A national postal operator is tendering for indoor carrier robots that move loaded racks between sorting halls. Staff now push these racks by hand, which causes injuries and ties up people at peak hours. The robot drives itself under a standing rack, lifts it, carries it off and sets it down. A mast at the front carries a touch screen and a navigation sensor that sees over the load. The sensor's height must be adjustable on site by 100 mm. The halls are dry, at 5 to 35 °C, with paper dust, lift-door sills and short slopes. People walk among the robots, so an emergency stop must be in reach from every side. Charging uses the operator's existing wall docks. The operator's own fitters do the servicing and have a 100 kg hoist.

| Item | Target or limit |
|---|---|
| Quantity | 300 a year |
| Payload | 300 kg, centre up to 100 mm off the middle |
| Speed, laden, level | 1 m/s |
| Lift | 100 mm at 10 mm/s |
| Racks | 380 mm clear underneath, 640 mm between legs, 600 mm deep, 1,400 mm tall |
| Rack's feet when carried | at least 40 mm off the floor |
| Turning, without rack | within a 1,200 mm aisle |
| Height | at most 2,000 mm |
| Mass, unladen | at most 85 kg |
| Shift on one charge | 8 h |
| Floor, laden | 5 mm sills; 2° slopes, held with power cut |
| Press on the screen | 100 N rearward, 1.1 m up |
| Finger gap under moving parts | 25 mm (ISO 13854) |
| Dock contacts | two, 108 and 131 mm above the floor, 43.8 V, 5 A |
| Price | about €15,000 |

## Design

Positions are in mm: x to the right, y forward and z up, from the floor under the drive axle.

**1. What the rack and the aisle fix**

- The deck's top must pass under 380 and then lift the feet by 40. It travels from 340 to 440, which leaves 40 going in and 60 under the feet.
- The body is 560 wide, and 565 over the two stop buttons in its flanks.
- The mast stands ahead of the rack. A 600 deep rack centred at y −20 ends at 280, and the mast's foot begins at 284.
- Two driven wheels on an axle at mid-length turn the robot on the spot. The farthest point is the screen's corner, at (100, 472), so the circle is 965. With the axle at the tail, near y −310, it would be about 1,580 and miss the aisle.

**2. Keeping grip, empty and laden**

Two 5.5 inch hub motors drive, and four swivel casters carry. A geared motor inboard of each wheel would have only 91 mm between chassis wall and tyre.

- Rolling the laden robot (365 kg) on the level takes an estimated 180 N. A 2° slope adds 365 × 9.81 × 0.035 = 125 N, so the tyres must grip 305 N.
- Rigid wheels lose. A 5 mm sill under the front casters lifts the axle by 5 × 310/570 = 2.7 mm, and the grip is gone.
- Plain sprung arms at 250 N a wheel give 2 × 250 × 0.6 = 300 N, just too little. At 330 N a wheel they would carry 660 N, about what the empty robot weighs, and leave its casters with next to nothing.
- So each arm shares its pin and spring with a bracket that carries the rear caster. A payload lifts the bracket by 2° and winds the spring on. The wheel load goes from about 250 to an estimated 330 N, and the grip to about 400 N.
- The struts' stops let the arms drop by 2°, which is 185 × 0.035 = 6.5 at the axle. The sill needs 2.7 of it, and the foot of a 2° slope 0.035 × 310 × 260/570 = 4.9. With 3° the robot could rock back by 1.8° on its arms when the screen is pressed, instead of 1.2°.

The spring is of 8 mm wire, 40 across and 145 long when free. It is drawn at 147, so the preload nuts must be wound on by 7 to leave it 5 short, which at 182 N/mm is 910 N. Arms and brackets are milled 6061, because they need bores, threads and pockets on several faces.

Each motor's rated 7 N m gives 7/0.07 = 100 N, so 200 N together. Slopes use part of the 18 N m peak. Spring brakes of 12 N m give 343 N, below the laden grip.

**3. Lifting 300 kg from a low deck**

Four upright screws would need four nuts and a drive that keeps them in step, in corners that casters and wheels already fill. One scissor stage needs a single screw, which serves the price.

- The legs are 390 between pins and stand at 14° lowered and 30° raised.
- The pull is greatest at the bottom. For the lift's rated 3.7 kN it is 3.7/tan 14.25° = 14.6 kN.
- A 20 × 5 ball screw needs 14.6 × 5/2π = 11.6 N m, or about 16 with friction. The worm gearmotor gives 19 N m.
- At 75 rpm the carriage moves 6.25 mm/s. Its 41 mm stroke takes 6.5 s, and the deck never goes slower than 10.7 mm/s.
- A ball screw runs back under load, so the motor has a spring brake.

A load 100 mm off centre puts 294 N m of roll on the deck. Each pair of S355 legs is therefore welded to a 57 × 2 torsion tube. Yoke and carriage are milled 7075, and the pins are hardened, ground 42CrMo4.

**4. No place for fingers**

Lowered, the deck's rim is at 331 and the top plate at 297, so 34 remain. The lower hard stop takes 3 of them, and a load off centre may take 3 more, which leaves 28. A rim 3 deeper would leave 25 and no margin. The collar's lip is turned inward, so nothing hard stands under the rim. A pleated fabric bellows closes the lift.

**5. A mast that rides on the deck**

On the chassis, the mast would make a shearing edge with the deck at every lift. On the deck it costs a cable loop and 100 mm of height.

The column is folded from 1.9 aluminium, 152 × 45. A 100 N press gives 65 N m at its foot, or 65,000/12,800 = 5 MPa. A sleeve slides over it by 100 and is clamped by six M5 screws. The sensor's dome starts at 1,640, and the top of a lifted rack is at 1,460.

**6. Frame and covers at 300 a year**

- Two folded 2.28 steel walls carry the lift and both bridges. Steel takes the welding, and laser and press brake need no tools of their own, which serves the price.
- The front bridge is a 50.8 × 25.4 × 1.6 tube. A caster with its wheel swung outward carries about 125 kg, 111 out from the wall, which gives 1,230 × 111/2,045 = 67 MPa.
- Most covers and the deck plate are aluminium, for the mass limit.
- The nose has scoops that can't be folded. It is vacuum formed in ABS over one tool, which costs less than an injection mould.

**7. Seeing, stopping and charging**

- The low lidar hangs in a slot whose walls lie just behind its 270° view. A second lidar tops the mast, and depth cameras look out of nose and head.
- Six stop buttons (left front, right rear, tail, and three on the head) each open two chains, and each chain has its own contactor.
- The two in the flanks lie under a carried rack. So the head has one in each side, in series with the one on its top, for people beside the rack. The column has no room, as the sleeve slides over it there. The screen case's side walls are thinned from 13 to 3 for the buttons' nuts.
- Two brass strips in an ABS block meet the dock. Diodes keep them dead when bare.

**Making**

- Laser cut, mostly folded: frame sheets, covers, mast, deck rails; then welded and powder coated. The scissor's lower rails are zinc plated instead.
- Sawn tube: posts, bridges, torsion tubes.
- Milled: suspension, yoke, carriage, screen case, contact block.
- Turned: pins, shafts, strut parts, stop cups.
- Bought: hub motors, casters, ball screw, gearmotor, bearings, bellows, battery, drivers, computer, sensors.

**Cables**

The covers' leads end in keyed plugs behind a side hatch. Four leads cross the lift in a free loop to a blind-mating connector under the mast. The wheel motors' leads pass through lined windows in the walls.

**Assembly and service**

1. Weld and coat the frame, then fit suspension, wheels and casters.
2. Fit computer, board tray, switchgear and dock contacts.
3. Build the scissor on the bench, shim it and bolt it to the walls.
4. Add top plate, covers, deck frame, bellows, deck and mast.
5. From below, fit the boards, the drivers on their pan and the battery.

Boards, drivers and battery come out from below, with the robot on stands and the lift in place.

**Check against the brief**

- Payload: to be tested. The worst caster carries about 145 kg against its 150, with its wheel swung inward, so the margin is thin. A 75 kg robot takes half of it, so a stronger caster must be chosen before release. The lift is to be proved at the rated load.
- Speed: to be tested, as 200 N rated against an estimated 180 is a thin margin.
- Lift: the stroke of 100 is met. At the top of the stroke 10.7 mm/s stands against 10, a thin margin, so the speed is to be tested under load.
- Rack: met in size, 40 under it, 37 each side, and over 50 under its feet once the laden tail has sunk by about 4. Only 4 lie between the rack and the mast's foot, so docking is to be tested.
- Aisle: met, 965.
- Height: met, 1,682 raised and 1,782 with the sleeve drawn out.
- Mass: the design figure is 65 kg. A sum of the pieces comes nearer 75 kg, so the first robot is to be weighed. Both are under 85.
- Shift: 38.4 V × 25 Ah/120 W = 8.0 h, with no reserve; to be tested. Laden driving alone takes 180 N × 1 m/s = 180 W, so the duty behind the 120 W has to be worked out first, and a larger pack fitted if it falls short.
- Slopes: holding is met, 343 N against 125. Climbing is to be tested.
- Sills: missed from a standstill. Two front casters need about 920 N and the tyres grip 400, so a laden robot must take a sill rolling, which is to be tested. A drive program that backs it off for a run-up after a stop isn't in the model yet and must be written.
- Screen press: to be tested. The robot doesn't fall, as 110 N m meet about 183 from its weight. But the sprung wheels carry 500 N of that weight, which leaves 138 × 0.287 = 40 N m, so the front casters lift and let it rock back until the struts' stops hold the arms, at 6.5/310 or 1.2°. If the rear casters' brackets then lift as well, they add up to 2°. The buyer has still to say how much rocking is allowed; less needs a shorter drop of the arms, though the foot of a 2° slope needs 4.9 of the 6.5.
- Finger gap: to be tested under an off-centre load. It is 34, and 31 on the lower hard stop; such a load may take 3 more, which leaves 28 against 25.
- Emergency stops: one in each flank and one in the tail, one on top of the head for the front, and one in each side of the head for when a carried rack covers the two in the flanks. Their reach and the circuit are to be tested.
- Sensor height: met, 100 of travel.
- Dock contacts: met without a load, with strips at 108 and 131. A payload lets the tail sink, and the strips with it by about 5, so charging under load is to be tested, and the buyer asked how far the dock's contacts reach. The pack charges at 12 × 3.65 = 43.8 V, and its 10 A fuse bears the 5 A.
- Price: not costed, which is due before release. The single-screw lift, the sheet-metal frame and the formed nose serve it.
- Dust and 5 to 35 °C: not shown. The wheel wells let dust in, so a trial must show whether the boards need a cover, and the heat in the fanless body at 35 °C has to be worked out.
- Hoist: 75 kg is within its 100, but lifting points aren't in the model yet.

design.py (build123d, millimetres) builds the pieces and their assembly, and ends with product, the parts list, where each made piece names the folder of its shop programs. Its other words: bodies: what moves as one, the first standing still; joins: how the copies of a body hold; joints: a tree, each at 0 in the pose drawn; stops: copies that meet at the end of a range; loops: pins that close a linkage; couples: gears, screws, belts and cables; rolls: how it runs on the floor; springs: their two ends; cables: drawn only; order: each copy with the way it comes from, and how far; show: about six seconds of the product at work; along: threaded on before the wire is fixed; slings: cloth or cord fast to two bodies; carries: the load of its use; yearly: how many are made in a year; spec: the ratings, loads, sizes and flows of such a product; drives: what moves each axis; tools: tool points with their payload; unit: two parts of one bought reducer or screw. Part 1 of 4:

FILE: design.py
"""Sizes are in the robot's own frame: x to its right, y forward, z up, from the floor under the drive axle.
The product stands a quarter turn from that, heading toward -x with its left flank toward -y."""

from math import asin, atan2, cos, degrees, radians, sin, sqrt, tan

from build123d import *


# Stock gauges and threads
THIN, SKIN, WEB, SHEET, PLATE, PAD = 1.21, 1.9, 2.28, 3.04, 4.76, 6.35
PANE = 2
PITCH = {3: 0.5, 4: 0.7, 5: 0.8, 6: 1, 8: 1.25}
CLEAR = {3: 3.4, 4: 4.5, 5: 5.5, 6: 6.6, 8: 9}
CLINCH = {3: (4.2, 6.3, 1.5), 4: (5.4, 7.9, 2), 5: (6.4, 8.7, 2), 6: (8.7, 11, 4)}  # self-clinching nuts: shank, body, height
SUNK_HEAD = {4: 8.96, 6: 13.44}  # ISO 10642
MOUTH = 0.5  # lead-in chamfer of a bore
SIDES = (-1, 1)
LEFT, RIGHT, AFT, FORE, DOWN, UP = (-1, 0, 0), (1, 0, 0), (0, -1, 0), (0, 1, 0), (0, 0, -1), (0, 0, 1)

# Body
WIDTH, LENGTH, HEIGHT = 560, 791.6, 1682
SIDE, REAR, CONTACT_PROUD = WIDTH / 2, -395, 3
FRONT = REAR - CONTACT_PROUD + LENGTH
CORNER, BOW = 68, 900
SKIRT, LIP, PLATEAU, SLOT, BAND, TOP = 50, 80, 134, 196, 276, 294  # heights above the floor
SEAM, GAP, BOND = 65, 0.3, 0.15  # BOND: glue line
SLOT_KNEE, SLOT_APEX = (255, SEAM), (36, 300)
SLOT_WALL_FOOT, SLOT_WALL_KNEE, SLOT_WALL_TOE = 131, 101, 78  # heights of the lower edge, which follows the nose's slope over the tyre
SLOT_WALL_LEVEL, SLOT_WALL_RAMP = 1, 43  # from the knee: the edge is level across the bend, then rises
NOSE_WALL, NOSE_SLOPE = 2.3, 55
NOSE_DRAFT, NOSE_EDGE, NOSE_LEDGE = 3, 4.5, 3  # draft, round ridges and a bevelled ledge for the forming tool
NOSE_FACE, NOSE_VALLEY, NOSE_SCOOP = (88, 370), (165, 320), (215, 410)
NOSE_NOTCH, NOSE_NOTCH_R = 312, 5
EYE, EYE_Z = (88, 22), 111
LAMP_X, LAMP_REAR, LAMP_FRONT = 144, -256, 247  # where the corner lights end
BAND_LAP, BAND_FLANGE, BAND_SCREW, LENS = 5, 30, 20, 3
SIDE_BANDS = {"long": (LAMP_REAR, SEAM), "short": (SEAM, LAMP_FRONT)}
BAND_END = 40
LUG, LUG_FOOT, LUG_HOLE = (22, 18), 26, 16
SHELL_LUG_Y, SHELL_LUG_X, NOSE_LUG_Y = (-290, -130), 62, (110, 195)

# Fittings of the shell
HATCH, HATCH_AT, HATCH_LAP, MAGNET = (176, 102), (-166, 192), 15, (10, 3)
HATCH_TIP, MAGNET_U = 45, (-35, 25)  # the hatch's front end has no ledge behind it
RECESS, RECESS_X, RECESS_Z, RECESS_DEPTH = (132, 67), 117, 207, 22
COVER_SCREWS, COVER_POST = (118, 52), 22
GRILLE, GRILLE_PITCH, GRILLE_HOLE, GRILLE_DROP = (23, 5), (5, 4.5), 2.5, 11
POWER_X, REAR_STOP_X = 86, 136
STOP_HOLE, BUTTON_HOLE = 22.3, 19.2  # 22 and 19 mm panel holes, IEC 60947-5-1
STOP_LEFT, STOP_RIGHT = (219, 236), (-219, 190)
CUP, CUP_FLANGE, CUP_BORE, CUP_DEPTH, CUP_FLOOR = 61, 63, 58, 21, 3
INFRARED, INFRARED_Z, INFRARED_SCREWS = (60, 42), 195, (23, 14)
CONTACT, CONTACT_T, CONTACT_Z, CONTACT_SCREW_X = (85, 16), 9.53, (108, 131), 18
CONTACT_TAP, CONTACT_DRILL = 6, 7.6  # depths of its blind threads and of their core holes
TAG, TAG_WINDOW, WASHER_T, WAVE_T = (4.3, 9, 0.8), (22, 13), 0.8, 0.5
SONAR, SONAR_X, SONAR_Z, SONAR_BORE = 20, 14.5, 83, 16
JACK_AT, USB_AT, USB = (-168, 142), (-130, 140), (12, 11)
PILOT_AT, PILOT = (-156, 140), 5

# Frame
TUBE, TUBE_WALL, POST_WALL = 25.4, 1.6, 1.2
FLOOR = SKIRT + SKIN
POSTS = [(s * x, y) for s in SIDES for x, y in ((195, 95), (195, -100), (195, -240), (32, -312))]
JACK_POINTS, JACK_PEG = (236, 430), 12  # holes for the pegs of service stands, beside the walls
WALL_X, WALL_FLANGE, WALL_ENDS, WALL_STEP, FLANGE_END = 108, 136, (-335, 292), 196, 188
WALL_CUT = (-245, 92)
BULKHEAD_H, BULKHEAD_WINDOW = 118, (150, 66)
WALL_WINDOWS = [(-160, 160, 110, 26), (-128, 76, 76, 24), (55, 120, 170, 70)]  # y, z, length, height
FRONT_BRIDGE, PAD_WINDOW = (430, 50.8), 34
REAR_BRIDGE, REAR_BRIDGE_END, SET_SCREW_X = 28.575, WALL_X + 1.5, 76
WHEEL_WELL, ARM_WELL = (178, 266, 156), (120, 90)
CASTER_WELL = 124
BELLY = [(87, -90), (87, -200), (64, -230), (64, -286)]  # right half of the opening under boards and drivers
DRIVER_PAN, DRIVER_PAN_BOLTS = [(103, -82), (103, -204), (80, -234), (80, -294)], [(95, -102), (95, -192), (72, -276)]
DOCK_Y, DOCK_HALF, DOCK_Z = -378, 32 + TUBE / 2 + WEB, (62, 222)
DOCK_WINDOW = (34, 116)
DOCK_BLOCK, DOCK_BLOCK_R, DOCK_BLOCK_Z, DOCK_SCREWS = (92, 90, 14.6), 4, 113, (69, 74)
PANEL_X, PANEL_Y, PANEL_Z, PIN_ACCESS = 195 + TUBE / 2, (-254, -86), (66, 232), 30
GEAR_AT = {
    "Shell coupler": [(-222, 192)], "Brake switch": [(-193, 192)], "Main fuse": [(-161, 192)], "Main switch": [(-118, 192)],
    "Contactor": [(-208, 105), (-122, 105)], "Precharge resistor": [(-165, 105)],
}
GEAR_SCREWS = 56

# Wheels and suspension
WHEEL_R, WHEEL_X, TYRE = 70, 224, 50  # 5.5 inch hub motors
TREAD, TREAD_GROOVES, TREAD_SLANT = (2, 2.5), 24, 30
AXLE, AXLE_FLATS, BRAKE = 16, 14, (72, 24)
CASTER_R, CASTER_TREAD, CASTER_TRAIL, CASTER_H = 32.5, 30, 23, 96.75
CASTER_PLATE, CASTER_BOLTS = (68, 4), 52
BRACKET, BRACKET_Y = (66.675, 31.75), (-348, -167)
ARM_BUSH = (20, 23, 30, 1.5, 11.5)  # ISO 3547: bore, outside, flange, its thickness, length
ARM_X, ARM_T, ARM_Y = REAR_BRIDGE_END + 0.1 + ARM_BUSH[3] + BRACKET[0] / 2, 25.4, -185
ARM_Z, ARM_TOP, ARM_BELLY = CASTER_H + BRACKET[1] / 2, CASTER_H + BRACKET[1], 72
FORK, FORK_END = ARM_T + 2 * ARM_BUSH[3] + 0.5, -207
FRONT_CASTER, REAR_CASTER = (196, 260), (ARM_X, -310)
BRACKET_POCKET, BRACKET_SKIN = (34, -340, -248), 4
CAP, CAP_SCREW_Y = (56, 9.53), 19
STRUT_Z, STRUT_Y = 155, (-20, -226)
STRUT = STRUT_Y[0] - STRUT_Y[1]
CLEVIS, CLEVIS_SLOT, CLEVIS_FLOOR, CLEVIS_SCREW_Y = (38.1, 31.75, 38), 22.4, 6, 8
STRUT_EYE, STRUT_NECK, STRUT_GUIDE, STRUT_PIN = 22, 16, 12, 8
EYE_BACK, EYE_SHOULDER, THREAD_END, ROD_END, TUBE_END, TUBE_BORE = 11, 18, 48, 125, 116, 48  # from the pins
STEM, STEM_HOLE, STEM_END, STRUT_SCREW_ROOM, STRUT_SCREW_TAP = 8, 8.5, 146, 11, 18
SPRING_D, SPRING_WIRE, SPRING_COILS, SPRING_FREE, SPRING_AT, SEAT = 40, 8, 7, 145, 44, 4  # 182 N/mm, set to 910 N by the preload nuts
SPRING_FITTED = STRUT - SPRING_AT - EYE_SHOULDER - SEAT
DROOP_Y, DROOP_BUFFER, BUMP_X, BUMP_BUFFER = -96, (20, 14), 126, (16, 9)
ROCK, SAG = 2, 2  # degrees that the rear caster rises to its stop, and that the arm drops to the strut's
TONGUE, TONGUE_X, TONGUE_SCREW, NOTCH_END = (29, 36), 100, (119, 8), -288

# Scissor lift
DECK, STROKE, OVERRUN = 440, 100, (3, 2)  # the hard stops lie OVERRUN under and over the stroke
DECK_UNDER = DECK - PLATE
ROLLER, ROLLER_W, ROLLER_X, PIN = 32, 9, 157, 15  # bearing 6002
LEG, LEG_T, LEG_END, LEG_WAIST, RISE = 390, 7.94, 15, 21, 196
LEG_X = (127, 138)
TORSION_TUBE, TORSION_WALL, LEG_BULGE, LEG_BLEND, LEG_VENT = 57.15, 2, 66, 40, 40
TORSION_AT = {"inner": (0, 8), "outer": (-112, 0)}  # on the leg, from its centre pin
SHIM = (21, 2)  # DIN 988; every stack across the lift closes on a pack of 0 to 4, which takes up the scatter of plate and welding
LEG_BUSH = (PIN, 17, 23, 1, 8.9)  # ISO 3547
HIGH_PIN = DECK_UNDER - SHEET - ROLLER / 2
LOW_PIN, PIVOT_Y = HIGH_PIN - RISE, 160
LEG_ANGLE = degrees(asin(RISE / LEG))
ROLLER_Y, ROLLER_LOW, *ROLLER_STOPS = (PIVOT_Y - sqrt(LEG**2 - (RISE + lift) ** 2) for lift in (0, -STROKE, -STROKE - OVERRUN[0], OVERRUN[1]))
CROSS_Y, CROSS_Z = (PIVOT_Y + ROLLER_Y) / 2, LOW_PIN + RISE / 2
RAIL_TIP, RAIL_WEB, RAIL_H = 150, 172, ROLLER + 0.8 + 2 * SHEET
RAIL_OUT, RAIL_FOOT = RAIL_WEB + SHEET, LOW_PIN - ROLLER / 2 - SHEET
LOWER_RAIL_Y, UPPER_RAIL_Y, TRACK_Y = (-291, 180), (-328, 312), (-252, -142)
BEARER, BEARER_Y, BEARER_SCREW_X = (25.4, 12.7), -278, (123, 160)
WALL_TOP = RAIL_FOOT - BEARER[1]
TRUNNION, TRUNNION_END, ROLLER_END = 78, 179, 170
TRUNNION_X, TRUNNION_SET = {"carriage": ROLLER_END - TRUNNION, "yoke": TRUNNION_END - TRUNNION}, 9  # inner end, and the set screw from there
CARRIAGE, YOKE = ((2 * (x - LEG_BUSH[3] - SHIM[1] - 0.1), 50.8, high) for x, high in zip(LEG_X, (50.8, 53.975)))
YOKE_BOLTS, BEAM_POCKET, POCKET_FLOOR, DOWEL = (123, 17), (36, 40), 5, (6, 16, 10)  # DOWEL: diameter, length, depth in the yoke
CLIP_GROOVE, CLIP_W, CLIP_END, CLIP_FLOAT = 12, 1.35, 3.9, 2  # DIN 6799 12
PIVOT_SET_X, PIVOT_GROOVE = 161, (13, 8)  # a set screw in each rail boss holds the pivot shaft; its groove's diameter and width
SHAFTS = {  # groove, end
    "centre": (LEG_X[1] + LEG_T + CLIP_FLOAT, LEG_X[1] + LEG_T + CLIP_FLOAT + CLIP_END),
    "pivot": (PIVOT_SET_X - PIVOT_GROOVE[1] / 2, RAIL_OUT - 0.6),
    "roller": (ROLLER_END - CLIP_END, ROLLER_END),
}
BOSS, BOSS_X = 22.225, LEG_X[1]
SPACER_D, SPACERS = 20, {"short": 8.9, "middle": 19.9, "long": 23.9}
FLAG, FLAG_RISE, FLAG_SCREW_Z = (24, 62), 16, 8
SWITCH_X, SWITCH_Z, SWITCH_GAP, SWITCH_REACH, SWITCH_L = 60, 257, 2, 14, 28  # each switch is set by its thread to trip at its end of the stroke
SWITCH_Y = (ROLLER_LOW - CARRIAGE[1] / 2 - SHEET - SWITCH_GAP, ROLLER_Y - CARRIAGE[1] / 2 + SWITCH_GAP)
SWITCH_SCREWS = [(SWITCH_X + s * 6, BEARER_Y - 2) for s in SIDES]
SCREW_D, SCREW_LEAD, JOURNAL, DRIVE_END = 20, 5, 17, 14  # ball screw 20 x 5
NUT_BODY, NUT_LENGTH, NUT_FLANGE, NUT_SCREW_X = 36, 41, (58, 44, 10), 23.5  # DIN 69051-5
SCREW_TAIL, STOP_SLEEVE = ROLLER_STOPS[0] - CARRIAGE[1] / 2 - NUT_FLANGE[2], (28, 8)
STOP_TUBE, STOP_TUBE_WALL, STOP_TUBE_SEAT = 41.275, 1.6, 6
RACE, RADIAL_W, THRUST, THRUST_W, THRUST_SEAT, THRUST_WASHER = 30, 7, 35, 12, 3, (30, 3)  # bearings 6903 and 51203
RACE_SEAT, THRUST_BORE = RACE - 0.02, THRUST + 0.4  # the thrust bearing has radial play, as the other one guides the screw
THRUST_Y = PIVOT_Y + YOKE[1] / 2 - THRUST_SEAT
GEARBOX_Y, GEARBOX, GEARBOX_SCREWS, TORQUE_SCREW_X = 218, (80, 58), [(x, z) for x in (-27, 27) for z in (-22, 6)], 22
KEY, KEY_Y = (5, 30), GEARBOX_Y + 28
DECK_PAD, DECK_PAD_HOLES = (45, 46), [(10, -15), (10, 15), (35, 15)]
DECK_PAD_Y, MAST_SEAT_Y, TIE_Y = (118, -175), (280, 328), (UPPER_RAIL_Y[0], -304)
RIB_X, RIB_DEPTH, RIB_END = RAIL_TIP - DECK_PAD[0] + PLATE / 2, 28, 10
FRONT_DECK_SCREWS = [(s * (RAIL_TIP - u), DECK_PAD_Y[0] + v) for s in SIDES for u, v in DECK_PAD_HOLES]
REAR_DECK_SCREWS = [(s * (RAIL_OUT + u), DECK_PAD_Y[1] - v) for s in SIDES for u, v in DECK_PAD_HOLES]

# Top plate, bellows and deck
TOP_OPENING = [(182, -295), (182, -75), (222, -75), (222, 70), (182, 70), (182, 120), (222, 120), (222, 280)]  # right half, round the posts
COLLAR, COLLAR_Y, COLLAR_TOP, COLLAR_R = (476, 680), -8, 320, 8
COLLAR_LIP = 8  # turned inward, so that nothing hard stands under the deck's rim
CREST, TOP_CREST, VALLEY, FOLDS, BELLOWS_T = 15, 12, 3, (337, 358, 378, 398, 421), 0.6
TAPE = 2  # hook-and-loop tape between the bellows' cuff and the deck
RIM, RIM_FOOT, RIM_KNEE, RIM_CHAMFER, RIM_WALL, RIM_GAP = 15, 431, 433, 13, 3, 0.8  # lowered, the rim is 34 over the top plate, and 28 on the hard stop with the load 100 off centre (ISO 13854: 25)

# Mast
MAST_Y, COLUMN = 331, (152, 45)
FOOT, FOOT_TOP, FOOT_NOTCH = (220, 94), DECK + PAD, (156, 3)  # FOOT_NOTCH: in the deck's rim, under the foot's front edge
FOOT_SCREWS = [(s * 90, y) for s in SIDES for y in (294, 319)]
MAST_SLOT, MAST_SLOT_Y, MAST_PINS, EARS, EAR_SCREW_X = (48, 10), 316, (40, 8), (72, 10, 2), 31  # blind-mating connector
SOCKET_H, SOCKET_PLUG, GUSSET, GUSSET_X = 40, 4, 22, (-49, 0, 49)
SLEEVE, SLEEVE_Z, SLEEVE_SHIFT = (COLUMN[0] + 5, COLUMN[1] + 5), (996, 1585), (-0.6, 0.6)
SLEEVE_APRON, SLEEVE_TRAVEL, SLEEVE_LAP = 1164, 100, 20  # SLEEVE_LAP: of its front wall over the column, when it is fully drawn out
COLUMN_TOP = SLEEVE_APRON + SLEEVE_TRAVEL + SLEEVE_LAP
CLAMP_Z, CLAMP_Y, NUT_STRIP = (1008, 1058, 1108), 7, (16, 120)
STRIP_GUIDE, STRIP_SEAT = (17, 7.5), CLAMP_Z[1] - NUT_STRIP[1] / 2 - GAP
SLEEVE_WINDOW, SLEEVE_WINDOW_Z = (60, 28), 1523
COLUMN_WINDOW, COLUMN_WINDOW_Z, HEAD_PORT, HEAD_PORT_Z = (42, 16), 980, (70, 50), 1075
LIDAR_PLATE, LIDAR_POSTS, LIDAR_POST_H, LIDAR_SCREWS = (140, 84), (116, 28), 8, 44
LIDAR_D, LIDAR_BASE_H, LIDAR_PORT = 82, 46, 14
LIDAR_Z = SLEEVE_Z[1] - SKIN + LIDAR_POST_H + SHEET

# Screen head
HEAD_AT, HEAD_LEAN = (406, 1094), 27
CASE, CASE_R, CASE_ROOM, CASE_FACE, CASE_EDGE = (200, 141, 40), 14, (174, 135), 5, 3
GLASS, DISPLAY = (188, 101), (164, 90, 12)  # 7 inch panel
CASE_SCREWS = [(s * 93, v) for s in SIDES for v in (-56, 0, 56)]
BUTTON_X, BUTTON_Z = 41, 22
SIDE_STOP, SIDE_STOP_ROOM = (28, 15), (30, 28)  # place on the case's sides; width and depth of the pocket that thins their walls for the nuts
HEAD_TIP, HEAD_RAKE, SOFFIT, HEAD_CHIN = 932, 42, 993, 471
VISOR, VISOR_AT, CAMERA_POSTS, CAMERA_POST_H = (125, 36), 26, (30, 53), 8
CHEEK_Y = (357, 387)

# Battery, electronics and low sensors
BATTERY, BATTERY_Y, MAT = (206, 250, 118), 63, 5  # 38.4 V 25 Ah pack
BAY, PAN, PAN_BOLTS = (BATTERY[0] + 2, BATTERY[1] + 1), (216, 287), (184, 271)
CATCH, CATCH_X = (14, 40), 62
STRAP, STRAP_Y, STRAP_SCREW_X, STRAP_PAD = (30, 64), BATTERY_Y, 123, 22
PACK_PLUG, PACK_PLUG_X, PACK_SOCKET, PACK_SOCKET_SCREWS = (26, 12, 11), -57, (44, 22, 14), 17.5
TRAY_T, TRAY_Z, TRAY_X, TRAY_Y, TRAY_TAIL = 1.52, 174, (104, 130), (-262, -90), (70, -286)
TRAY_SCREWS = [(120, -252), (120, -110)]
COMPUTER, COMPUTER_AT, COMPUTER_SCREWS, COMPUTER_WINDOW = (126, 100, 42), (-164, 118), (80, 112), (96, 84)
DRIVERS = {"wheel": ((130, 97, 31), -142, (140, 60)), "lift": ((84, 56, 28), -244, (94, 36))}  # case, place on the pan that cools it, screws
BOARDS = {"power": ((168, 74), -130, 3), "interface": ((120, 80), -243, 2)}  # size, place under the tray, screws along each long edge
BOARD_T, BOARD_POST, BOARD_EDGE = 1.6, 8, 5
PLUGS = {  # the middle of each connector on its board
    "power": {"battery": (-63, -30), "socket": (-42, -30), "dock": (-27, -30), "button": (-13, -30), "interface": (22, -30), "computer": (61, -30)},
    "interface": {"lamps": (-45, -33), "shell stops": (-30, -33), "right sonar": (-13, -33), "infrared": (1, -33), "left sonar": (15, -33),
                  "contactors": (-38, 33), "mast stop": (-17, 33), "mast": (0, 33), "power": (32, 33), "drives": (53, 9), "computer": (53, -9)},
}
RADIO, RADIO_AT, GYRO_AT, MODULE_SCREWS = (36, 64, 66), (157, 150), (0, 220), 76
ANTENNA, ANTENNA_AT, ANTENNA_SCREW_X = (24, 24, 70), (112, 306), 19  # behind the plastic nose
LOW_LIDAR_Y, LOW_LIDAR_SCREWS, HANGER, HANGER_SCREWS = 342, 50, (72, 286, 378), (20, 308)
LOW_CAMERA_Y, CAMERA, CAMERA_SCREW_X, STAND_SCREWS = 338, (90, 24, 24), 25, (20, 320)


def at_x(x, y=0, z=0):
    """A workplane that faces right; its sketch coordinates are y and z."""
    return Plane((x, y, z), FORE, RIGHT)


def at_y(y, x=0, z=0):
    """A workplane that faces aft; its sketch coordinates are x and z."""
    return Plane((x, y, z), RIGHT, AFT)


def at_z(z, x=0, y=0):
    return Plane((x, y, z), RIGHT, UP)


def flipped(plane):
    """The same plane seen from behind; the second sketch coordinate changes sign."""
    return Plane(plane.origin, plane.x_dir, -plane.z_dir)


def flanks(x):
    """The right and the left face of a piece that reaches x to each side."""
    return at_x(x), flipped(at_x(-x))


def grid(w, h, u=0, v=0):
    return [(u + a * w / 2, v + b * h / 2) for a in SIDES for b in SIDES]


def pair(u, v=0):
    return [(s * u, v) for s in SIDES]


def whole(half, r=0):
    """The corners of a symmetric outline, from those of its right half."""
    return [(s * x, y, *[r] * bool(r)) for s in SIDES for x, y in half[::s]]


def polar(start, length, angle):
    return start[0] + length * cos(radians(angle)), start[1] + length * sin(radians(angle))


def beside(path, by):
    """The polyline that runs to the left of path, by that much."""
    ways = [atan2(b[1] - a[1], b[0] - a[0]) for a, b in zip(path, path[1:])]
    points = []
    for p, a, b in zip(path, ways[:1] + ways, ways + ways[-1:]):
        k = by / (1 + cos(b - a))
        points.append((p[0] - k * (sin(a) + sin(b)), p[1] + k * (cos(a) + cos(b))))
    return points


def outline(points, plane=Plane.XY):
    """A sketch through corners (u, v), or (u, v, radius) where they are round."""
    with BuildSketch(plane) as s:
        Polygon(*[p[:2] for p in points], align=None)
        for u, v, *radius in points:
            if radius:
                fillet(s.vertices().sort_by_distance((u, v, 0))[0], radius[0])
    return s.sketch


def folded(path, t, plane=Plane.XY, r=None):
    """The section of a bent sheet: path is one face, and the metal lies to its left."""
    r, near, far = r or t, list(path), beside(path, t)
    for i, (a, b, c) in enumerate(zip(path, path[1:], path[2:]), 1):
        left = (b[0] - a[0]) * (c[1] - b[1]) > (b[1] - a[1]) * (c[0] - b[0])
        near[i], far[i] = (*near[i], r + t * left), (*far[i], r + t * (not left))
    return outline(near + far[::-1], plane)


def panel(size, plane=Plane.XY, r=0, spots=((0, 0),)):
    """Rectangles about the spots; r="full" gives them round ends."""
    with BuildSketch(plane) as s:
        with Locations(*spots):
            if r == "full":
                SlotOverall(max(size[:2]), min(size[:2]), rotation=90 * (size[1] > size[0]))
            elif r:
                RectangleRounded(*size[:2], r)
            else:
                Rectangle(*size[:2])
    return s.sketch


def span(u, v, plane=Plane.XY, r=0):
    """A rectangle from u[0] to u[1] and from v[0] to v[1]."""
    return panel((abs(u[1] - u[0]), abs(v[1] - v[0])), plane, r, [(sum(u) / 2, sum(v) / 2)])


def discs(d, plane=Plane.XY, spots=((0, 0),)):
    with BuildSketch(plane) as s:
        with Locations(*spots):
            Circle(d / 2)
    return s.sketch


def hexagon(flats, plane=Plane.XY):
    with BuildSketch(plane) as s:
        RegularPolygon(flats / 2, 6, major_radius=False)
    return s.sketch


def plan(inset=0, z=0):
    """The body's outline from above: straight flanks and tail, a bowed front, round corners."""
    with BuildSketch(at_z(z)) as s:
        with Locations((0, REAR + inset)):
            Rectangle(WIDTH - 2 * inset, 2 * LENGTH, align=(Align.CENTER, Align.MIN))
        with Locations((0, FRONT - BOW)):
            Circle(BOW - inset, mode=Mode.INTERSECT)
        fillet(s.vertices(), CORNER - inset)
    return s.sketch


def cut(sketch, depth):
    """Sinks a sketch into the piece, against its plane's normal."""
    extrude(sketch, -depth, mode=Mode.SUBTRACT)


def holes(plane, spots, d, depth):
    cut(discs(d, plane, spots), depth)


def tapped(plane, spots, d, depth):
    """Blind threads, drilled three pitches deeper."""
    holes(plane, spots, d, depth)
    holes(plane, spots, round(d - PITCH[d] + 0.01, 1), depth + 3 * PITCH[d])


def countersunk(plane, spots, d, depth):
    with Locations(*[plane.location * Pos(u, v) for u, v in spots]):
        CounterSinkHole(CLEAR[d] / 2, SUNK_HEAD[d] / 2, depth, 90)


def seats(plane, spots, d, depth):
    """Bores with a lead-in."""
    holes(plane, spots, d, depth)
    with Locations(*[plane.location * Pos(u, v) for u, v in spots]):
        Cone(d / 2, d / 2 + MOUTH, MOUTH, align=(Align.CENTER, Align.CENTER, Align.MAX), mode=Mode.SUBTRACT)


def turned(profile):
    """Revolves corners (radius, z) about Z."""
    revolve(outline(profile, Plane.XZ), Axis.Z)


def tube_profile(bore, d, length, edge=0.4):
    a, b = bore / 2, d / 2
    return [(a, 0), (b - edge, 0), (b, edge), (b, length - edge), (b - edge, length), (a, length)]


def handed(side):
    """Turns the right-hand piece that is being built into the left-hand one."""
    if side < 0:
        mirror(about=Plane.YZ, mode=Mode.REPLACE)


# ---------------------------------------------------------------- shell

def make_rear_shell():
    tail, left, right = at_y(REAR, z=-SKIRT), at_x(SKIN - SIDE, z=-SKIRT), at_x(SIDE, z=-SKIRT)
    with BuildPart() as p:
        extrude(folded([(-SIDE, SEAM), (-SIDE, REAR), (SIDE, REAR), (SIDE, SEAM)], SKIN, r=CORNER - SKIN), BAND - SKIRT)
        cut(panel(RECESS, tail, 1, pair(RECESS_X, RECESS_Z)), SKIN)
        cut(panel(INFRARED, tail, 1, [(0, INFRARED_Z)]), SKIN)
        cut(panel((CONTACT[0] + 4, CONTACT[1] + 4), tail, "full", [(0, z) for z in CONTACT_Z]), SKIN)
        holes(tail, pair(SONAR_X, SONAR_Z), SONAR + 1.5, SKIN)
        holes(tail, [JACK_AT], 8.2, SKIN)
        holes(tail, [PILOT_AT], PILOT + 0.2, SKIN)
        cut(panel(USB, tail, 0, [USB_AT]), SKIN)
        cut(panel(HATCH, left, 2, [HATCH_AT]), SKIN)
        holes(right, [STOP_RIGHT], CUP + GAP, SKIN)
    return p.part


def make_brow():
    with BuildPart() as p:
        extrude(plan(), BAND - SLOT)
        extrude(plan(SKIN), BAND - SLOT, mode=Mode.SUBTRACT)
        split(bisect_by=at_y(SEAM + GAP), keep=Keep.BOTTOM)
        holes(at_x(SKIN - SIDE, z=-SLOT), [STOP_LEFT], CUP + GAP, SKIN)
    return p.part


SLOT_LINE = [SLOT_APEX, SLOT_KNEE, (SIDE - SKIN - GAP, SEAM)]


def make_ceiling():
    """Roof of the lidar slot."""
    apex, knee, _ = beside(SLOT_LINE, -SKIN - 1)
    half = [(SIDE, REAR), (SIDE, knee[1]), knee, (HANGER[0] / 2 + 1, apex[1] - 5), (HANGER[0] / 2 + 1, HANGER[2] + 1)]
    with BuildPart() as p:
        extrude(plan(SKIN + 0.1), THIN)
        cut(outline(whole(half), at_z(THIN)), THIN)
    return p.part


def make_slot_wall(side):
    """One side of the V behind the low lidar, drawn down from the ceiling."""
    apex, knee, end = SLOT_LINE
    way = degrees(atan2(apex[1] - knee[1], apex[0] - knee[0]))
    slant, level = Plane((*knee, -SLOT), (*polar((0, 0), 1, way), 0), (*polar((0, 0), 1, way - 90), 0)), knee[0] + SLOT_WALL_LEVEL
    with BuildPart() as p:
        extrude(folded([end, knee, apex], SKIN), SLOT_WALL_FOOT - SLOT)
        extrude(folded([(level, SEAM), knee, polar(knee, SLOT_WALL_LEVEL, way)], SKIN), SLOT_WALL_KNEE - SLOT)
        extrude(outline([(SLOT_WALL_LEVEL, SLOT_WALL_KNEE), (SLOT_WALL_RAMP, SLOT_WALL_FOOT), (SLOT_WALL_LEVEL, SLOT_WALL_FOOT)], slant), -SKIN)
        extrude(outline([(level, SLOT_WALL_KNEE), (end[0], SLOT_WALL_TOE), (end[0], SLOT_WALL_FOOT), (level, SLOT_WALL_FOOT)], at_y(SEAM, z=-SLOT)), SKIN)
        handed(side)
    return p.part


def is_ridge(part, edge):
    """True for an outside edge whose faces meet at more than 50 degrees."""
    middle = edge @ 0.5
    a, b = (face.normal_at(middle) for face in part.faces() if edge in face.edges())
    return a.get_angle(b) > 50 and not part.is_inside(middle + (a - b).normalized() * 0.3)


def nose_body(wall):
    """The nose as a solid, drawn in by wall: upright lip, slope, plateau, and the camera block between two scoops."""
    lean, lip, top = tan(radians(NOSE_DRAFT)), LIP - SKIRT, PLATEAU - SKIRT
    steps = beside([(0, 0), (lip * lean, lip), (NOSE_SLOPE, top), (CORNER, top)], -wall)[:3]
    steps[0] = (wall, 0)
    half = [NOSE_FACE, NOSE_VALLEY, NOSE_SCOOP]
    scoops = []
    for z in (lip + NOSE_LEDGE - wall, top + 5):
        back = wall + (z - lip) * lean
        line = beside([(-x, y) for x, y in half[::-1]] + half, -back)
        radii = [(), (8 + back,), (12 - back,), (12 - back,), (8 + back,), ()]
        scoops.append(outline([(*q, *r) for q, r in zip(line, radii)], at_z(z)))
    with BuildPart() as p:
        loft([plan(inset, z) for inset, z in steps], ruled=True)
        extrude(span((-NOSE_VALLEY[0], NOSE_VALLEY[0]), (NOSE_NOTCH, NOSE_FACE[1] + 2), at_z(lip - 10)), top - wall - lip + 10)
        loft(scoops, ruled=True, mode=Mode.SUBTRACT)
        fillet([e for e in p.edges() if (e @ 0.5).Y > SLOT_APEX[1] and (e @ 0.5).Z > lip + NOSE_LEDGE + 1 and is_ridge(p.part, e)], NOSE_EDGE - wall)
    return p.part


def nose_trim():
    """Where the nose is routed to fit round the slot walls: the right half, from the flank inward."""
    apex, knee, _ = beside(SLOT_LINE, GAP)
    reach = (NOSE_NOTCH - knee[1]) / (apex[1] - knee[1])
    return [(SIDE + 10, knee[1]), knee, (knee[0] + reach * (apex[0] - knee[0]), NOSE_NOTCH, NOSE_NOTCH_R)]


EYE_PLANE = Plane((0, NOSE_FACE[1] - (EYE_Z - LIP) * tan(radians(NOSE_DRAFT)), EYE_Z - SKIRT), LEFT, (0, cos(radians(NOSE_DRAFT)), sin(radians(NOSE_DRAFT))))


def make_nose():
    half, outer, inner = [(SIDE + 10, REAR - 10), *nose_trim()], nose_body(0), nose_body(NOSE_WALL)
    with BuildPart() as p:
        add(outer)
        add(inner, mode=Mode.SUBTRACT)
        cut(outline(half + [(-x, *rest) for x, *rest in half[::-1]], at_z(PLATEAU)), PLATEAU + 1)
        cut(panel(EYE, at_y(NOSE_FACE[1] - 10), "full", [(0, EYE_Z - SKIRT)]), 12)
    return p.part


def make_nose_window():
    with BuildPart() as p:
        extrude(panel((EYE[0] - 0.3, EYE[1] - 0.3), r="full"), -PANE)
    return p.part


def make_lug(lean=0):
    """Angle that holds a cover on the bottom plate; its back leans in by lean."""
    with BuildPart() as p:
        extrude(folded([polar((0, 0), LUG[1], 90 - lean), (0, 0), (LUG_FOOT, 0)], SKIN, Plane.XZ), LUG[0] / 2, both=True)
        holes(at_z(SKIN), [(LUG_HOLE, 0)], CLINCH[4][0], SKIN)
    return p.part


BAND_H = TOP - BAND + BAND_LAP


def make_band(length):
    """Recessed strip between two corner lights; its top flange hangs the shell from the top plate."""
    with BuildPart() as p:
        extrude(folded([(BAND_FLANGE, 0), (0, 0), (0, -BAND_H)], SKIN, Plane.XZ), length / 2 - GAP, both=True)
        holes(Plane.XY, [(BAND_SCREW, s * (length / 2 - BAND_END)) for s in SIDES], CLINCH[4][0], SKIN)
    return p.part


def bow_sector(x, z=0):
    """The wedge of the bowed front that reaches x to each side."""
    angle, centre = degrees(asin(x / BOW)), (0, FRONT - BOW)
    return outline([centre, polar(centre, BOW + 50, 90 - angle), polar(centre, BOW + 50, 90 + angle)], at_z(z))


def make_front_band():
    with BuildPart() as p:
        extrude(plan(SKIN), BAND_H - GAP)
        extrude(plan(2 * SKIN), BAND_H, mode=Mode.SUBTRACT)
        extrude(bow_sector(LAMP_X - GAP), BAND_H, mode=Mode.INTERSECT)
        split(bisect_by=at_y(0), keep=Keep.BOTTOM)
    return p.part


def rear_corner(inset, t, height, short=0):
    """A strip round the rear right corner, about the corner's tip."""
    with BuildPart() as p:
        extrude(folded([(LAMP_X - SIDE + short, inset), (-inset, inset), (-inset, LAMP_REAR - REAR - short)], t, r=CORNER - inset - t), height / 2, both=True)
    return p.part


def front_corner(inset, t, height, short=0):
    """A strip round the front right corner."""
    with BuildPart() as p:
        extrude(plan(inset), height / 2, both=True)
        extrude(plan(inset + t), height, both=True, mode=Mode.SUBTRACT)
        extrude(span((0, WIDTH), (LAMP_FRONT + short, LENGTH)), height, both=True, mode=Mode.INTERSECT)
        extrude(bow_sector(LAMP_X + short), height, both=True, mode=Mode.SUBTRACT)
    return p.part


def make_rear_lens():
    return rear_corner(SKIN, LENS, BAND_H - GAP)


def make_front_lens():
    return front_corner(SKIN + BOND, LENS, BAND_H - GAP)


def make_hatch():
    """Flush lid over main switch, brake switch, fuses and the covers' plugs; a push on its front end tips it off its magnets."""
    with BuildPart() as p:
        extrude(panel((HATCH[0] - 1, HATCH[1] - 1), r=2), SKIN)
    return p.part


MAGNETS = [(u, s * (HATCH[1] - HATCH_LAP - 1) / 2) for u in MAGNET_U for s in SIDES]


def make_hatch_frame():
    with BuildPart() as p:
        extrude(panel((HATCH[0] + 20, HATCH[1] + 20), r=4), SKIN)
        cut(panel((HATCH[0] - 2 * HATCH_LAP, HATCH[1] - 2 * HATCH_LAP), at_z(SKIN), 8), SKIN)
        cut(span((-HATCH[0] / 2 - 1, HATCH_TIP - HATCH[0] / 2), (-HATCH[1] / 2 - 1, HATCH[1] / 2 + 1), at_z(SKIN), 3), SKIN)
        holes(at_z(SKIN), MAGNETS, MAGNET[0] + 0.1, SKIN)
    return p.part


def recess_box(t, bores):
    """A tray that stands behind an opening in the tail; its floor's outer face is z = 0."""
    w, h, rim = RECESS[0] / 2 + t, RECESS[1] / 2 + t, RECESS_DEPTH + t
    with BuildPart() as p:
        extrude(folded([(-w, rim), (-w, 0), (w, 0), (w, rim)], t, Plane.XZ), h - 2 * t, both=True)
        extrude(folded([(-h, rim), (-h, 0), (h, 0), (h, rim)], t, Plane.YZ), w - 2 * t, both=True)
        for spots, d in bores:
            holes(at_z(t), spots, d, t)
    return p.part


def make_switch_box():
    return recess_box(SKIN, [([(POWER_X - RECESS_X, 0)], BUTTON_HOLE), ([(REAR_STOP_X - RECESS_X, 0)], STOP_HOLE)])


def make_speaker_box():
    return recess_box(THIN, [(grid(*COVER_SCREWS), CLINCH[3][0]), ([(0, 0)], 10)])


def make_speaker_cover():
    with BuildPart() as p:
        extrude(panel((RECESS[0] - 1.5, RECESS[1] - 1.5), r=1.5), THIN)
        holes(at_z(THIN), grid(*COVER_SCREWS), CLEAR[3], THIN)
        with BuildSketch(), Locations((0, -GRILLE_DROP)), GridLocations(*GRILLE_PITCH, *GRILLE):
            Circle(GRILLE_HOLE / 2)
        extrude(amount=THIN, mode=Mode.SUBTRACT)
    return p.part


CUP_H = CUP_DEPTH + CUP_FLOOR
CUP_PROFILE = [(STOP_HOLE / 2, -CUP_H), (CUP_FLANGE / 2 - 1, -CUP_H), (CUP_FLANGE / 2, 1 - CUP_H), (CUP_FLANGE / 2, -SKIN), (CUP / 2, -SKIN), (CUP / 2, 0),
               (CUP_BORE / 2, 0), (CUP_BORE / 2, -CUP_DEPTH, 0.4), (STOP_HOLE / 2, -CUP_DEPTH)]


def make_stop_cup():
    """Sinks a stop button into the flank; 22 panel hole. Its shoulder is welded to the skin all round, from inside."""
    with BuildPart() as p:
        turned(CUP_PROFILE)
    return p.part


# ---------------------------------------------------------------- top plate, bellows and deck

BAND_SCREWS = [(s * (SIDE - SKIN - BAND_SCREW), y) for s in SIDES for a, b in SIDE_BANDS.values() for y in (a + BAND_END, b - BAND_END)]
BAND_SCREWS += pair(LAMP_X - BAND_END, REAR + SKIN + BAND_SCREW)


def make_top_plate():
    with BuildPart() as p:
        extrude(plan(), SHEET)
        cut(outline(whole(TOP_OPENING, 4), at_z(SHEET)), SHEET)
        holes(at_z(SHEET), POSTS, CLEAR[6], SHEET)
        holes(at_z(SHEET), pair(*HANGER_SCREWS), CLEAR[4], SHEET)
        countersunk(at_z(SHEET), BAND_SCREWS, 4, SHEET)  # outside the collar, so that the covers come off with the deck in place
    return p.part


def make_collar():
    """Half of the upstand under the bellows."""
    x, y = COLLAR[0] / 2, COLLAR[1] / 2
    with BuildPart() as p:
        extrude(folded([(x, 0.1), (x, y), (-x, y), (-x, 0.1)], SKIN, r=COLLAR_R - SKIN), COLLAR_TOP - SKIN - TOP - SHEET)
    return p.part


def collar_plan(grow, z=0):
    return panel((COLLAR[0] + 2 * grow, COLLAR[1] + 2 * grow), at_z(z), COLLAR_R)


def make_collar_flange():
    with BuildPart() as p:
        extrude(collar_plan(0), SKIN)
        cut(collar_plan(-COLLAR_LIP, SKIN), SKIN)
    return p.part


BELLOWS_H, BELLOWS_CUFF = DECK_UNDER - TAPE - COLLAR_TOP, (5, -3)
BELLOWS_ROWS = [(VALLEY, 0), *zip((CREST, VALLEY, CREST, VALLEY, TOP_CREST), (z - COLLAR_TOP for z in FOLDS)), (BELLOWS_CUFF[0], BELLOWS_H)]


def pleats(inset):
    """The room that the bellows' folds enclose, drawn in by inset."""
    with BuildPart() as p:
        loft([collar_plan(grow - inset, z) for grow, z in BELLOWS_ROWS], ruled=True)
    return p.part


def make_bellows():
    """Coated fabric. Stiffeners hold the crests in place; the valleys fold inward, flat on the collar's flange."""
    outer, inner = pleats(0), pleats(BELLOWS_T)
    with BuildPart() as p:
        add(outer)
        add(inner, mode=Mode.SUBTRACT)
        for z, outside, inside in ((0, CREST, 1 - COLLAR_LIP), (BELLOWS_H - BELLOWS_T, *BELLOWS_CUFF)):
            extrude(collar_plan(outside, z) - collar_plan(inside, z), BELLOWS_T)
    return p.part


DECK_SCREWS = FRONT_DECK_SCREWS + REAR_DECK_SCREWS


def make_deck_plate():
    with BuildPart() as p:
        extrude(plan(RIM + 0.1), PLATE)
        countersunk(at_z(PLATE), DECK_SCREWS, 6, PLATE)
        holes(at_z(PLATE), FOOT_SCREWS, CLEAR[6], PLATE)
        cut(panel((EARS[0] + 4, EARS[1] + 4), at_z(PLATE), "full", [(0, MAST_SLOT_Y)]), PLATE)
    return p.part


RIM_SECTION = [(0, RIM_FOOT - DECK), (RIM_WALL, RIM_FOOT - DECK), (RIM_WALL, RIM_KNEE - DECK - 1.2), (RIM_CHAMFER - 0.6, -PLATE),
               (RIM, -PLATE), (RIM, 0), (RIM_CHAMFER, 0), (0, RIM_KNEE - DECK)]  # inward, up


def make_deck_rim():
    """A chamfered profile, bent round the deck and butt welded at the tail."""
    with BuildPart() as p:
        sweep(outline(RIM_SECTION, at_x(0, REAR)), plan().wire())
        extrude(span((-RIM_GAP / 2, RIM_GAP / 2), (REAR - 1, 0)), DECK - RIM_FOOT + 1, both=True, mode=Mode.SUBTRACT)
        cut(span((-FOOT_NOTCH[0] / 2, FOOT_NOTCH[0] / 2), (MAST_Y, FRONT + 1)), FOOT_NOTCH[1])
    return p.part


# ---------------------------------------------------------------- mast

def channel(size, depth):
    """Rear and sides of a mast section."""
    x, y = size[0] / 2, size[1] / 2
    return folded([(-x, depth - y), (-x, -y), (x, -y), (x, depth - y)], SKIN)


EAR_SCREWS = pair(EAR_SCREW_X, MAST_SLOT_Y)


def make_mast_foot():
    with BuildPart() as p:
        extrude(panel(FOOT, r=6), PAD)
        countersunk(at_z(PAD, y=-MAST_Y), FOOT_SCREWS, 6, PAD)
        holes(at_z(PAD, y=-MAST_Y), EAR_SCREWS, 3, PAD)
        cut(panel(MAST_SLOT, at_z(PAD), "full", [(0, MAST_SLOT_Y - MAST_Y)]), PAD)
    return p.part


SOCKET = (COLUMN[0] + 2 * SKIN + 0.2, COLUMN[1] + 2 * SKIN)


def make_mast_socket():
    """Half of the band round the column's foot, with a plug-weld hole in each flange."""
    with BuildPart() as p:
        extrude(channel(SOCKET, SOCKET[1] / 2 - 0.1), SOCKET_H)
        holes(at_x(SOCKET[0] / 2), [(-SOCKET[1] / 4 + SOCKET_PLUG, SOCKET_H / 2)], SOCKET_PLUG, SOCKET[0])
    return p.part


def make_gusset():
    with BuildPart() as p:
        extrude(outline([(0, 0), (GUSSET, 0), (GUSSET, 2), (2, SOCKET_H), (0, SOCKET_H)]), SHEET / 2, both=True)
    return p.part


def make_column():
    slot, middle = (CLEAR[5], CLAMP_Z[-1] - CLAMP_Z[0] + SLEEVE_TRAVEL + 5), (CLAMP_Z[0] + CLAMP_Z[-1] + SLEEVE_TRAVEL) / 2 - FOOT_TOP
    with BuildPart() as p:
        extrude(channel(COLUMN, COLUMN[1] - SKIN), COLUMN_TOP - FOOT_TOP)
        cut(panel(slot, at_y(-COLUMN[1] / 2), "full", [(0, middle)]), SKIN)
        cut(panel(slot, at_x(COLUMN[0] / 2), "full", [(CLAMP_Y, middle)]), SKIN)
    return p.part


def make_column_front():
    face = at_z(SKIN, y=-FOOT_TOP)
    with BuildPart() as p:
        extrude(span((-COLUMN[0] / 2, COLUMN[0] / 2), (SOCKET_H, COLUMN_TOP - FOOT_TOP)), SKIN)
        extrude(span((1 - COLUMN[0] / 2, COLUMN[0] / 2 - 1), (0, SOCKET_H)), SKIN)  # clears the socket's bends
        cut(panel(COLUMN_WINDOW, face, 1, [(0, COLUMN_WINDOW_Z)]), SKIN)
        cut(panel(HEAD_PORT, face, 10, [(0, HEAD_PORT_Z)]), SKIN)
    return p.part


SLEEVE_H = SLEEVE_Z[1] - SKIN - SLEEVE_Z[0]


def make_sleeve():
    rear, right = at_y(-SLEEVE[1] / 2, z=-SLEEVE_Z[0]), at_x(SLEEVE[0] / 2, z=-SLEEVE_Z[0])
    with BuildPart() as p:
        extrude(channel(SLEEVE, SLEEVE[1] - SKIN), SLEEVE_H)
        cut(panel(SLEEVE_WINDOW, rear, 1, [(0, SLEEVE_WINDOW_Z)]), SKIN)
        holes(rear, [(-SLEEVE_SHIFT[0], z) for z in CLAMP_Z], CLEAR[5], SKIN)
        holes(right, [(CLAMP_Y - SLEEVE_SHIFT[1], z) for z in CLAMP_Z], CLEAR[5], SKIN)
    return p.part


def make_sleeve_front():
    with BuildPart() as p:
        extrude(span((-SLEEVE[0] / 2, SLEEVE[0] / 2), (0, SLEEVE_Z[1] - SKIN - SLEEVE_APRON)), SKIN)
    return p.part


def make_sleeve_cap():
    x, y = SLEEVE[0] / 2, SLEEVE[1] / 2
    with BuildPart() as p:
        extrude(outline([(-x, -y, 2 * SKIN), (x, -y, 2 * SKIN), (x, y), (-x, y)]), SKIN)
        holes(at_z(SKIN), grid(*LIDAR_POSTS), CLINCH[3][0], SKIN)
        holes(at_z(SKIN), [(0, 0)], LIDAR_PORT, SKIN)
    return p.part


STRIP_HOLES = [(0, z - CLAMP_Z[1]) for z in CLAMP_Z]


def make_nut_strip():
    """Clamps the column's wall to the sleeve"""
    with BuildPart() as p:
        extrude(panel(NUT_STRIP, r=3), PLATE)
        holes(at_z(PLATE), STRIP_HOLES, 5, PLATE)
    return p.part


def make_strip_guide():
    """Keeps a nut strip behind its slot, and stands it on a tab where the sleeve's holes meet it. z = 0 is the column's wall and y = 0 the tab"""
    x, deep = STRIP_GUIDE[0] / 2, STRIP_GUIDE[1]
    with BuildPart() as p:
        extrude(folded([(-x, 0), (-x, deep), (x, deep), (x, 0)], THIN, at_y(COLUMN_TOP - STRIP_SEAT)), COLUMN_TOP - STRIP_SEAT - 4)
        extrude(folded([(0, MOUTH), (0, deep), (10, deep)], THIN, Plane.YZ), x - 2.5, both=True)
    return p.part


def make_lidar_plate():
    with BuildPart() as p:
        extrude(panel(LIDAR_PLATE, r=14), SHEET)
        holes(at_z(SHEET), grid(*LIDAR_POSTS), CLEAR[3], SHEET)
        holes(at_z(SHEET), grid(LIDAR_SCREWS, LIDAR_SCREWS), CLEAR[4], SHEET)
        holes(at_z(SHEET), [(0, 0)], LIDAR_PORT, SHEET)
    return p.part


# ---------------------------------------------------------------- screen head: side outlines about the tip of the gussets

MAST_FACE = MAST_Y + COLUMN[1] / 2
HEAD = Plane((0, *HEAD_AT), LEFT, (0, cos(radians(HEAD_LEAN)), sin(radians(HEAD_LEAN))))
HEAD_IN = COLUMN[0] / 2 - SKIN


def on_case(v, w):
    """A point of the side view that lies v up the screen case and w in front of its back."""
    return polar(polar((HEAD_AT[0] - MAST_FACE, HEAD_AT[1] - HEAD_TIP), v, 90 + HEAD_LEAN), w, HEAD_LEAN)


THROAT = polar((0, 0), (SOFFIT - HEAD_TIP) / sin(radians(HEAD_RAKE)), HEAD_RAKE)
CHIN = polar((0, 0), (HEAD_CHIN - MAST_FACE) / cos(radians(HEAD_RAKE)), HEAD_RAKE)
CASE_FOOT = -CASE[1] / 2 - GAP
CHIN_OUT = (CHIN[0] - on_case(0, 0)[0]) * cos(radians(HEAD_LEAN)) + (CHIN[1] - on_case(0, 0)[1]) * sin(radians(HEAD_LEAN))
ROOF = on_case(CASE[1] / 2, 0)
VISOR_PLANE = Plane((0, *polar(THROAT, VISOR_AT, HEAD_RAKE)), LEFT, (0, sin(radians(HEAD_RAKE)), -cos(radians(HEAD_RAKE))))
CAMERA_POST_SPOTS = pair(CAMERA_POSTS[0], CAMERA_POSTS[1] - VISOR_AT)

def make_head_front():
    """Soffit, camera face and chin."""
    with BuildPart() as p:
        extrude(folded([(0, THROAT[1]), THROAT, CHIN, on_case(CASE_FOOT, CHIN_OUT)], SKIN, Plane.YZ), HEAD_IN, both=True)
        cut(panel(VISOR, VISOR_PLANE, 4), SKIN)
        holes(VISOR_PLANE, CAMERA_POST_SPOTS, CLINCH[3][0], SKIN)
    return p.part


def make_head_side():
    with BuildPart() as p:
        extrude(outline([(0, -1), (1, -1), (1, tan(radians(HEAD_RAKE))), CHIN, on_case(CASE_FOOT, CHIN_OUT), on_case(CASE_FOOT, -SKIN), (*on_case(CASE[1] / 2 - 1.2, -SKIN), SKIN + 0.5), (0, ROOF[1] - SKIN)]), SKIN)
    return p.part


def make_head_cheek():
    a, b = (y - MAST_FACE for y in CHEEK_Y)
    foot = SLEEVE_Z[0] - HEAD_TIP
    knee = on_case(CASE[1] / 2 - 10, -SKIN - 1)
    with BuildPart() as p:
        extrude(outline([(a, foot), (b, foot), (b, knee[1] - (b - knee[0]) / tan(radians(HEAD_LEAN))), knee, (a, knee[1])]), SKIN)
    return p.part


def make_head_back():
    """Back of the screen case, in the case's frame; its tab roofs the bracket."""
    top, roof = CASE[1] / 2, ROOF[0]
    with BuildPart() as p:
        extrude(panel((CASE[0] - 1, CASE[1] - 1), r=CASE_R - 0.5), -SKIN)
        cut(span((-COLUMN[0] / 2 - 2, COLUMN[0] / 2 + 2), (top - 6, top)), SKIN)
        extrude(folded([polar((top, 0), roof, HEAD_LEAN - 90), (top, 0), (top - 10, 0)], SKIN, Plane.YZ), COLUMN[0] / 2, both=True)
        cut(span((-HEAD_IN + 8, HEAD_IN - 8), (-CASE[1], top - 20), r=8), SKIN)
        holes(Plane.XY, CASE_SCREWS, CLEAR[3], SKIN)
    return p.part


CASE_TOP = at_y(CASE_ROOM[1] / 2)
BUTTON_HOLES = {"stop": (-BUTTON_X, 16.2), "start": (BUTTON_X, BUTTON_HOLE)}  # 16 and 19 mm panel holes


INSERT_HOLE = (4, 8)
CASE_SKETCHES = {"room": (CASE_ROOM, Plane.XY, 8), "glass": ((GLASS[0] + 0.6, GLASS[1] + 0.6), at_z(CASE[2]), 5.3), "window": ((DISPLAY[0] + 2, DISPLAY[1] + 2), at_z(CASE[2]), 7)}


def make_screen_case():
    with BuildPart() as p:
        extrude(panel(CASE, r=CASE_R), CASE[2])
        fillet(p.edges().group_by(Axis.Z)[-1], CASE_EDGE)
        extrude(panel(*CASE_SKETCHES["room"]), CASE[2] - CASE_FACE, mode=Mode.SUBTRACT)
        cut(panel(*CASE_SKETCHES["glass"]), PANE)
        cut(panel(*CASE_SKETCHES["window"]), CASE_FACE)
        holes(flipped(Plane.XY), CASE_SCREWS, *INSERT_HOLE)
        for x, d in BUTTON_HOLES.values():
            holes(CASE_TOP, [(x, BUTTON_Z)], d, CASE[1])
        cut(panel((CASE[0] - 2 * HEAD_WALL, SIDE_STOP_ROOM[0]), at_z(SIDE_STOP_ROOM[1]), 4, [(0, SIDE_STOP[0])]), SIDE_STOP_ROOM[1])
        holes(at_x(CASE[0] / 2), [SIDE_STOP], BUTTON_HOLES["stop"][1], CASE[0])
    return p.part


def make_visor():
    with BuildPart() as p:
        extrude(panel((VISOR[0] - 0.2, VISOR[1] - 0.2), r=4), -PANE)
    return p.part


# ---------------------------------------------------------------- welded frame

SHELL_LUGS = [(s * (SIDE - SKIN), y, 90 + 90 * s) for s in SIDES for y in SHELL_LUG_Y] + [(s * SHELL_LUG_X, REAR + SKIN, 90) for s in SIDES]
NOSE_LUGS = [(s * (SIDE - NOSE_WALL - SKIN * tan(radians(NOSE_DRAFT))), y, 90 + 90 * s) for s in SIDES for y in NOSE_LUG_Y]
LUG_SCREWS = [polar((x, y), LUG_HOLE, turn) for x, y, turn in SHELL_LUGS + NOSE_LUGS]
PAN_SCREWS = grid(*PAN_BOLTS, 0, BATTERY_Y)
CATCH_SCREWS = [(s * CATCH_X, BATTERY_Y - s * PAN_BOLTS[1] / 2) for s in SIDES]
CASTERS = pair(*FRONT_CASTER) + pair(*REAR_CASTER)
RADIO_SCREWS = [(RADIO_AT[0], RADIO_AT[1] + s * MODULE_SCREWS / 2) for s in SIDES]
GYRO_SCREWS = pair(MODULE_SCREWS / 2, GYRO_AT[1])
DRIVER_SCREWS = [spot for _, y, screws in DRIVERS.values() for spot in grid(*screws, 0, y)]
BELLY_SCREWS = whole(DRIVER_PAN_BOLTS)
UNIT_SCREWS = RADIO_SCREWS + GYRO_SCREWS + [(ANTENNA_AT[0] + s * ANTENNA_SCREW_X, ANTENNA_AT[1]) for s in SIDES]
FLOOR_NUTS = UNIT_SCREWS + pair(*STAND_SCREWS)


def make_bottom_plate():
    top, (inner, outer, length) = at_z(SKIN), WHEEL_WELL
    with BuildPart() as p:
        extrude(plan(NOSE_WALL + 1), SKIN)
        for s in SIDES:
            cut(span((s * inner, s * outer), (-length / 2, length / 2), top, 6), SKIN)
            cut(span((s * ARM_WELL[0], s * outer), (-ARM_WELL[1] / 2, ARM_WELL[1] / 2), top, 6), SKIN)
        holes(top, CASTERS, CASTER_WELL, SKIN)
        cut(panel(BAY, top, 6, [(0, BATTERY_Y)]), SKIN)  # the battery goes in from below, with the robot on stands
        cut(outline(whole(BELLY, 4), top), SKIN)
        holes(top, grid(*JACK_POINTS), JACK_PEG, SKIN)
        holes(top, LUG_SCREWS, CLEAR[4], SKIN)
        holes(top, FLOOR_NUTS, CLINCH[4][0], SKIN)
        holes(top, PAN_SCREWS + CATCH_SCREWS + BELLY_SCREWS, CLINCH[5][0], SKIN)
    return p.part


BRIDGE_Z = CASTER_H + PAD
WALL_NUTS = [(YOKE_BOLTS[0], PIVOT_Y + s * YOKE_BOLTS[1]) for s in SIDES] + [(BEARER_SCREW_X[0], BEARER_Y)]
DOWEL_HOLE = DOWEL[0] + 0.1


def notch_roof(y):
    """The height at which the rocker's tongue lies flat against the wall."""
    return ARM_Z + (ARM_TOP + PAD - ARM_Z) / cos(radians(ROCK)) + (ARM_Y - y) * tan(radians(ROCK))


def make_inner_wall(side):
    """Chassis beam: it walls in battery and electronics, and carries suspension, bridges and lift."""
    face, top = at_x(WALL_X, z=-FLOOR), at_z(WALL_TOP - FLOOR)
    aft, fore = WALL_ENDS
    seat, high = FRONT_CASTER[1] - FRONT_BRIDGE[1] / 2, WALL_TOP - 20
    notch = [(aft, notch_roof(aft), 3), (NOTCH_END, notch_roof(NOTCH_END), 3), (NOTCH_END, ARM_TOP, 3), (aft, ARM_TOP, 3)]
    with BuildPart() as p:
        extrude(outline([(WALL_CUT[0], FLOOR), (fore, FLOOR), (fore, BRIDGE_Z), (seat, BRIDGE_Z), (seat, ARM_TOP), (WALL_STEP, ARM_TOP, 6), (WALL_STEP, high),
                         (aft, high), *notch, (aft, WALL_CUT[1], 6), (*WALL_CUT, 10)], face), -WEB)
        extrude(folded([(WALL_X, high), (WALL_X, WALL_TOP - WEB), (WALL_FLANGE, WALL_TOP - WEB)], WEB, at_y(FLANGE_END, z=-FLOOR)), FLANGE_END - aft)
        for y, z, *size in WALL_WINDOWS:
            cut(panel(size, face, 10, [(y, z)]), WEB)
        holes(face, [(ARM_Y, ARM_Z)], REAR_BRIDGE + 0.3, WEB)
        holes(top, [(YOKE_BOLTS[0], PIVOT_Y)], DOWEL_HOLE, WEB)
        holes(top, TRAY_SCREWS, CLINCH[4][0], WEB)
        holes(top, WALL_NUTS, CLINCH[6][0], WEB)
        holes(top, [(STRAP_SCREW_X, STRAP_Y)], CLINCH[5][0], WEB)
        handed(side)
    return p.part


def box_tube(w, h, wall, length):
    """Hollow section along Z."""
    with BuildPart() as p:
        extrude(panel((w, h), r=2 * wall), length)
        extrude(panel((w - 2 * wall, h - 2 * wall), r=wall), length, mode=Mode.SUBTRACT)
    return p.part


def reamed_tube(d, bore, length):
    with BuildPart() as p:
        extrude(discs(d), length)
        for end in (at_z(length), flipped(Plane.XY)):
            seats(end, [(0, 0)], bore, length)
    return p.part


POST_H = TOP - PAD - FLOOR


def make_post():
    return box_tube(TUBE, TUBE, POST_WALL, POST_H)


def make_front_bridge():
    return box_tube(FRONT_BRIDGE[1], TUBE, TUBE_WALL, FRONT_BRIDGE[0])


SET_SCREW_PLANE, SET_SCREWS = at_y(-REAR_BRIDGE / 2), [(0, REAR_BRIDGE_END + s * SET_SCREW_X) for s in SIDES]


def make_rear_bridge():
    """Tube through both walls; the rockers' pins sit in its ends"""
    with BuildPart() as p:
        add(reamed_tube(REAR_BRIDGE, ARM_BUSH[0], 2 * REAR_BRIDGE_END))
        holes(SET_SCREW_PLANE, SET_SCREWS, 6, REAR_BRIDGE / 2)
    return p.part


def drilled_plate(size, t, spots, d, r=3):
    with BuildPart() as p:
        extrude(panel(size, r=r), t)
        holes(at_z(t), spots, d, t)
    return p.part


def make_post_cap():
    return drilled_plate((TUBE, TUBE), PAD, [(0, 0)], 6)


def make_caster_pad():
    with BuildPart() as p:
        add(drilled_plate((CASTER_PLATE[0] + 4,) * 2, PAD, grid(CASTER_BOLTS, CASTER_BOLTS), 6, 6))
        holes(at_z(PAD), [(0, 0)], PAD_WINDOW, PAD)
    return p.part
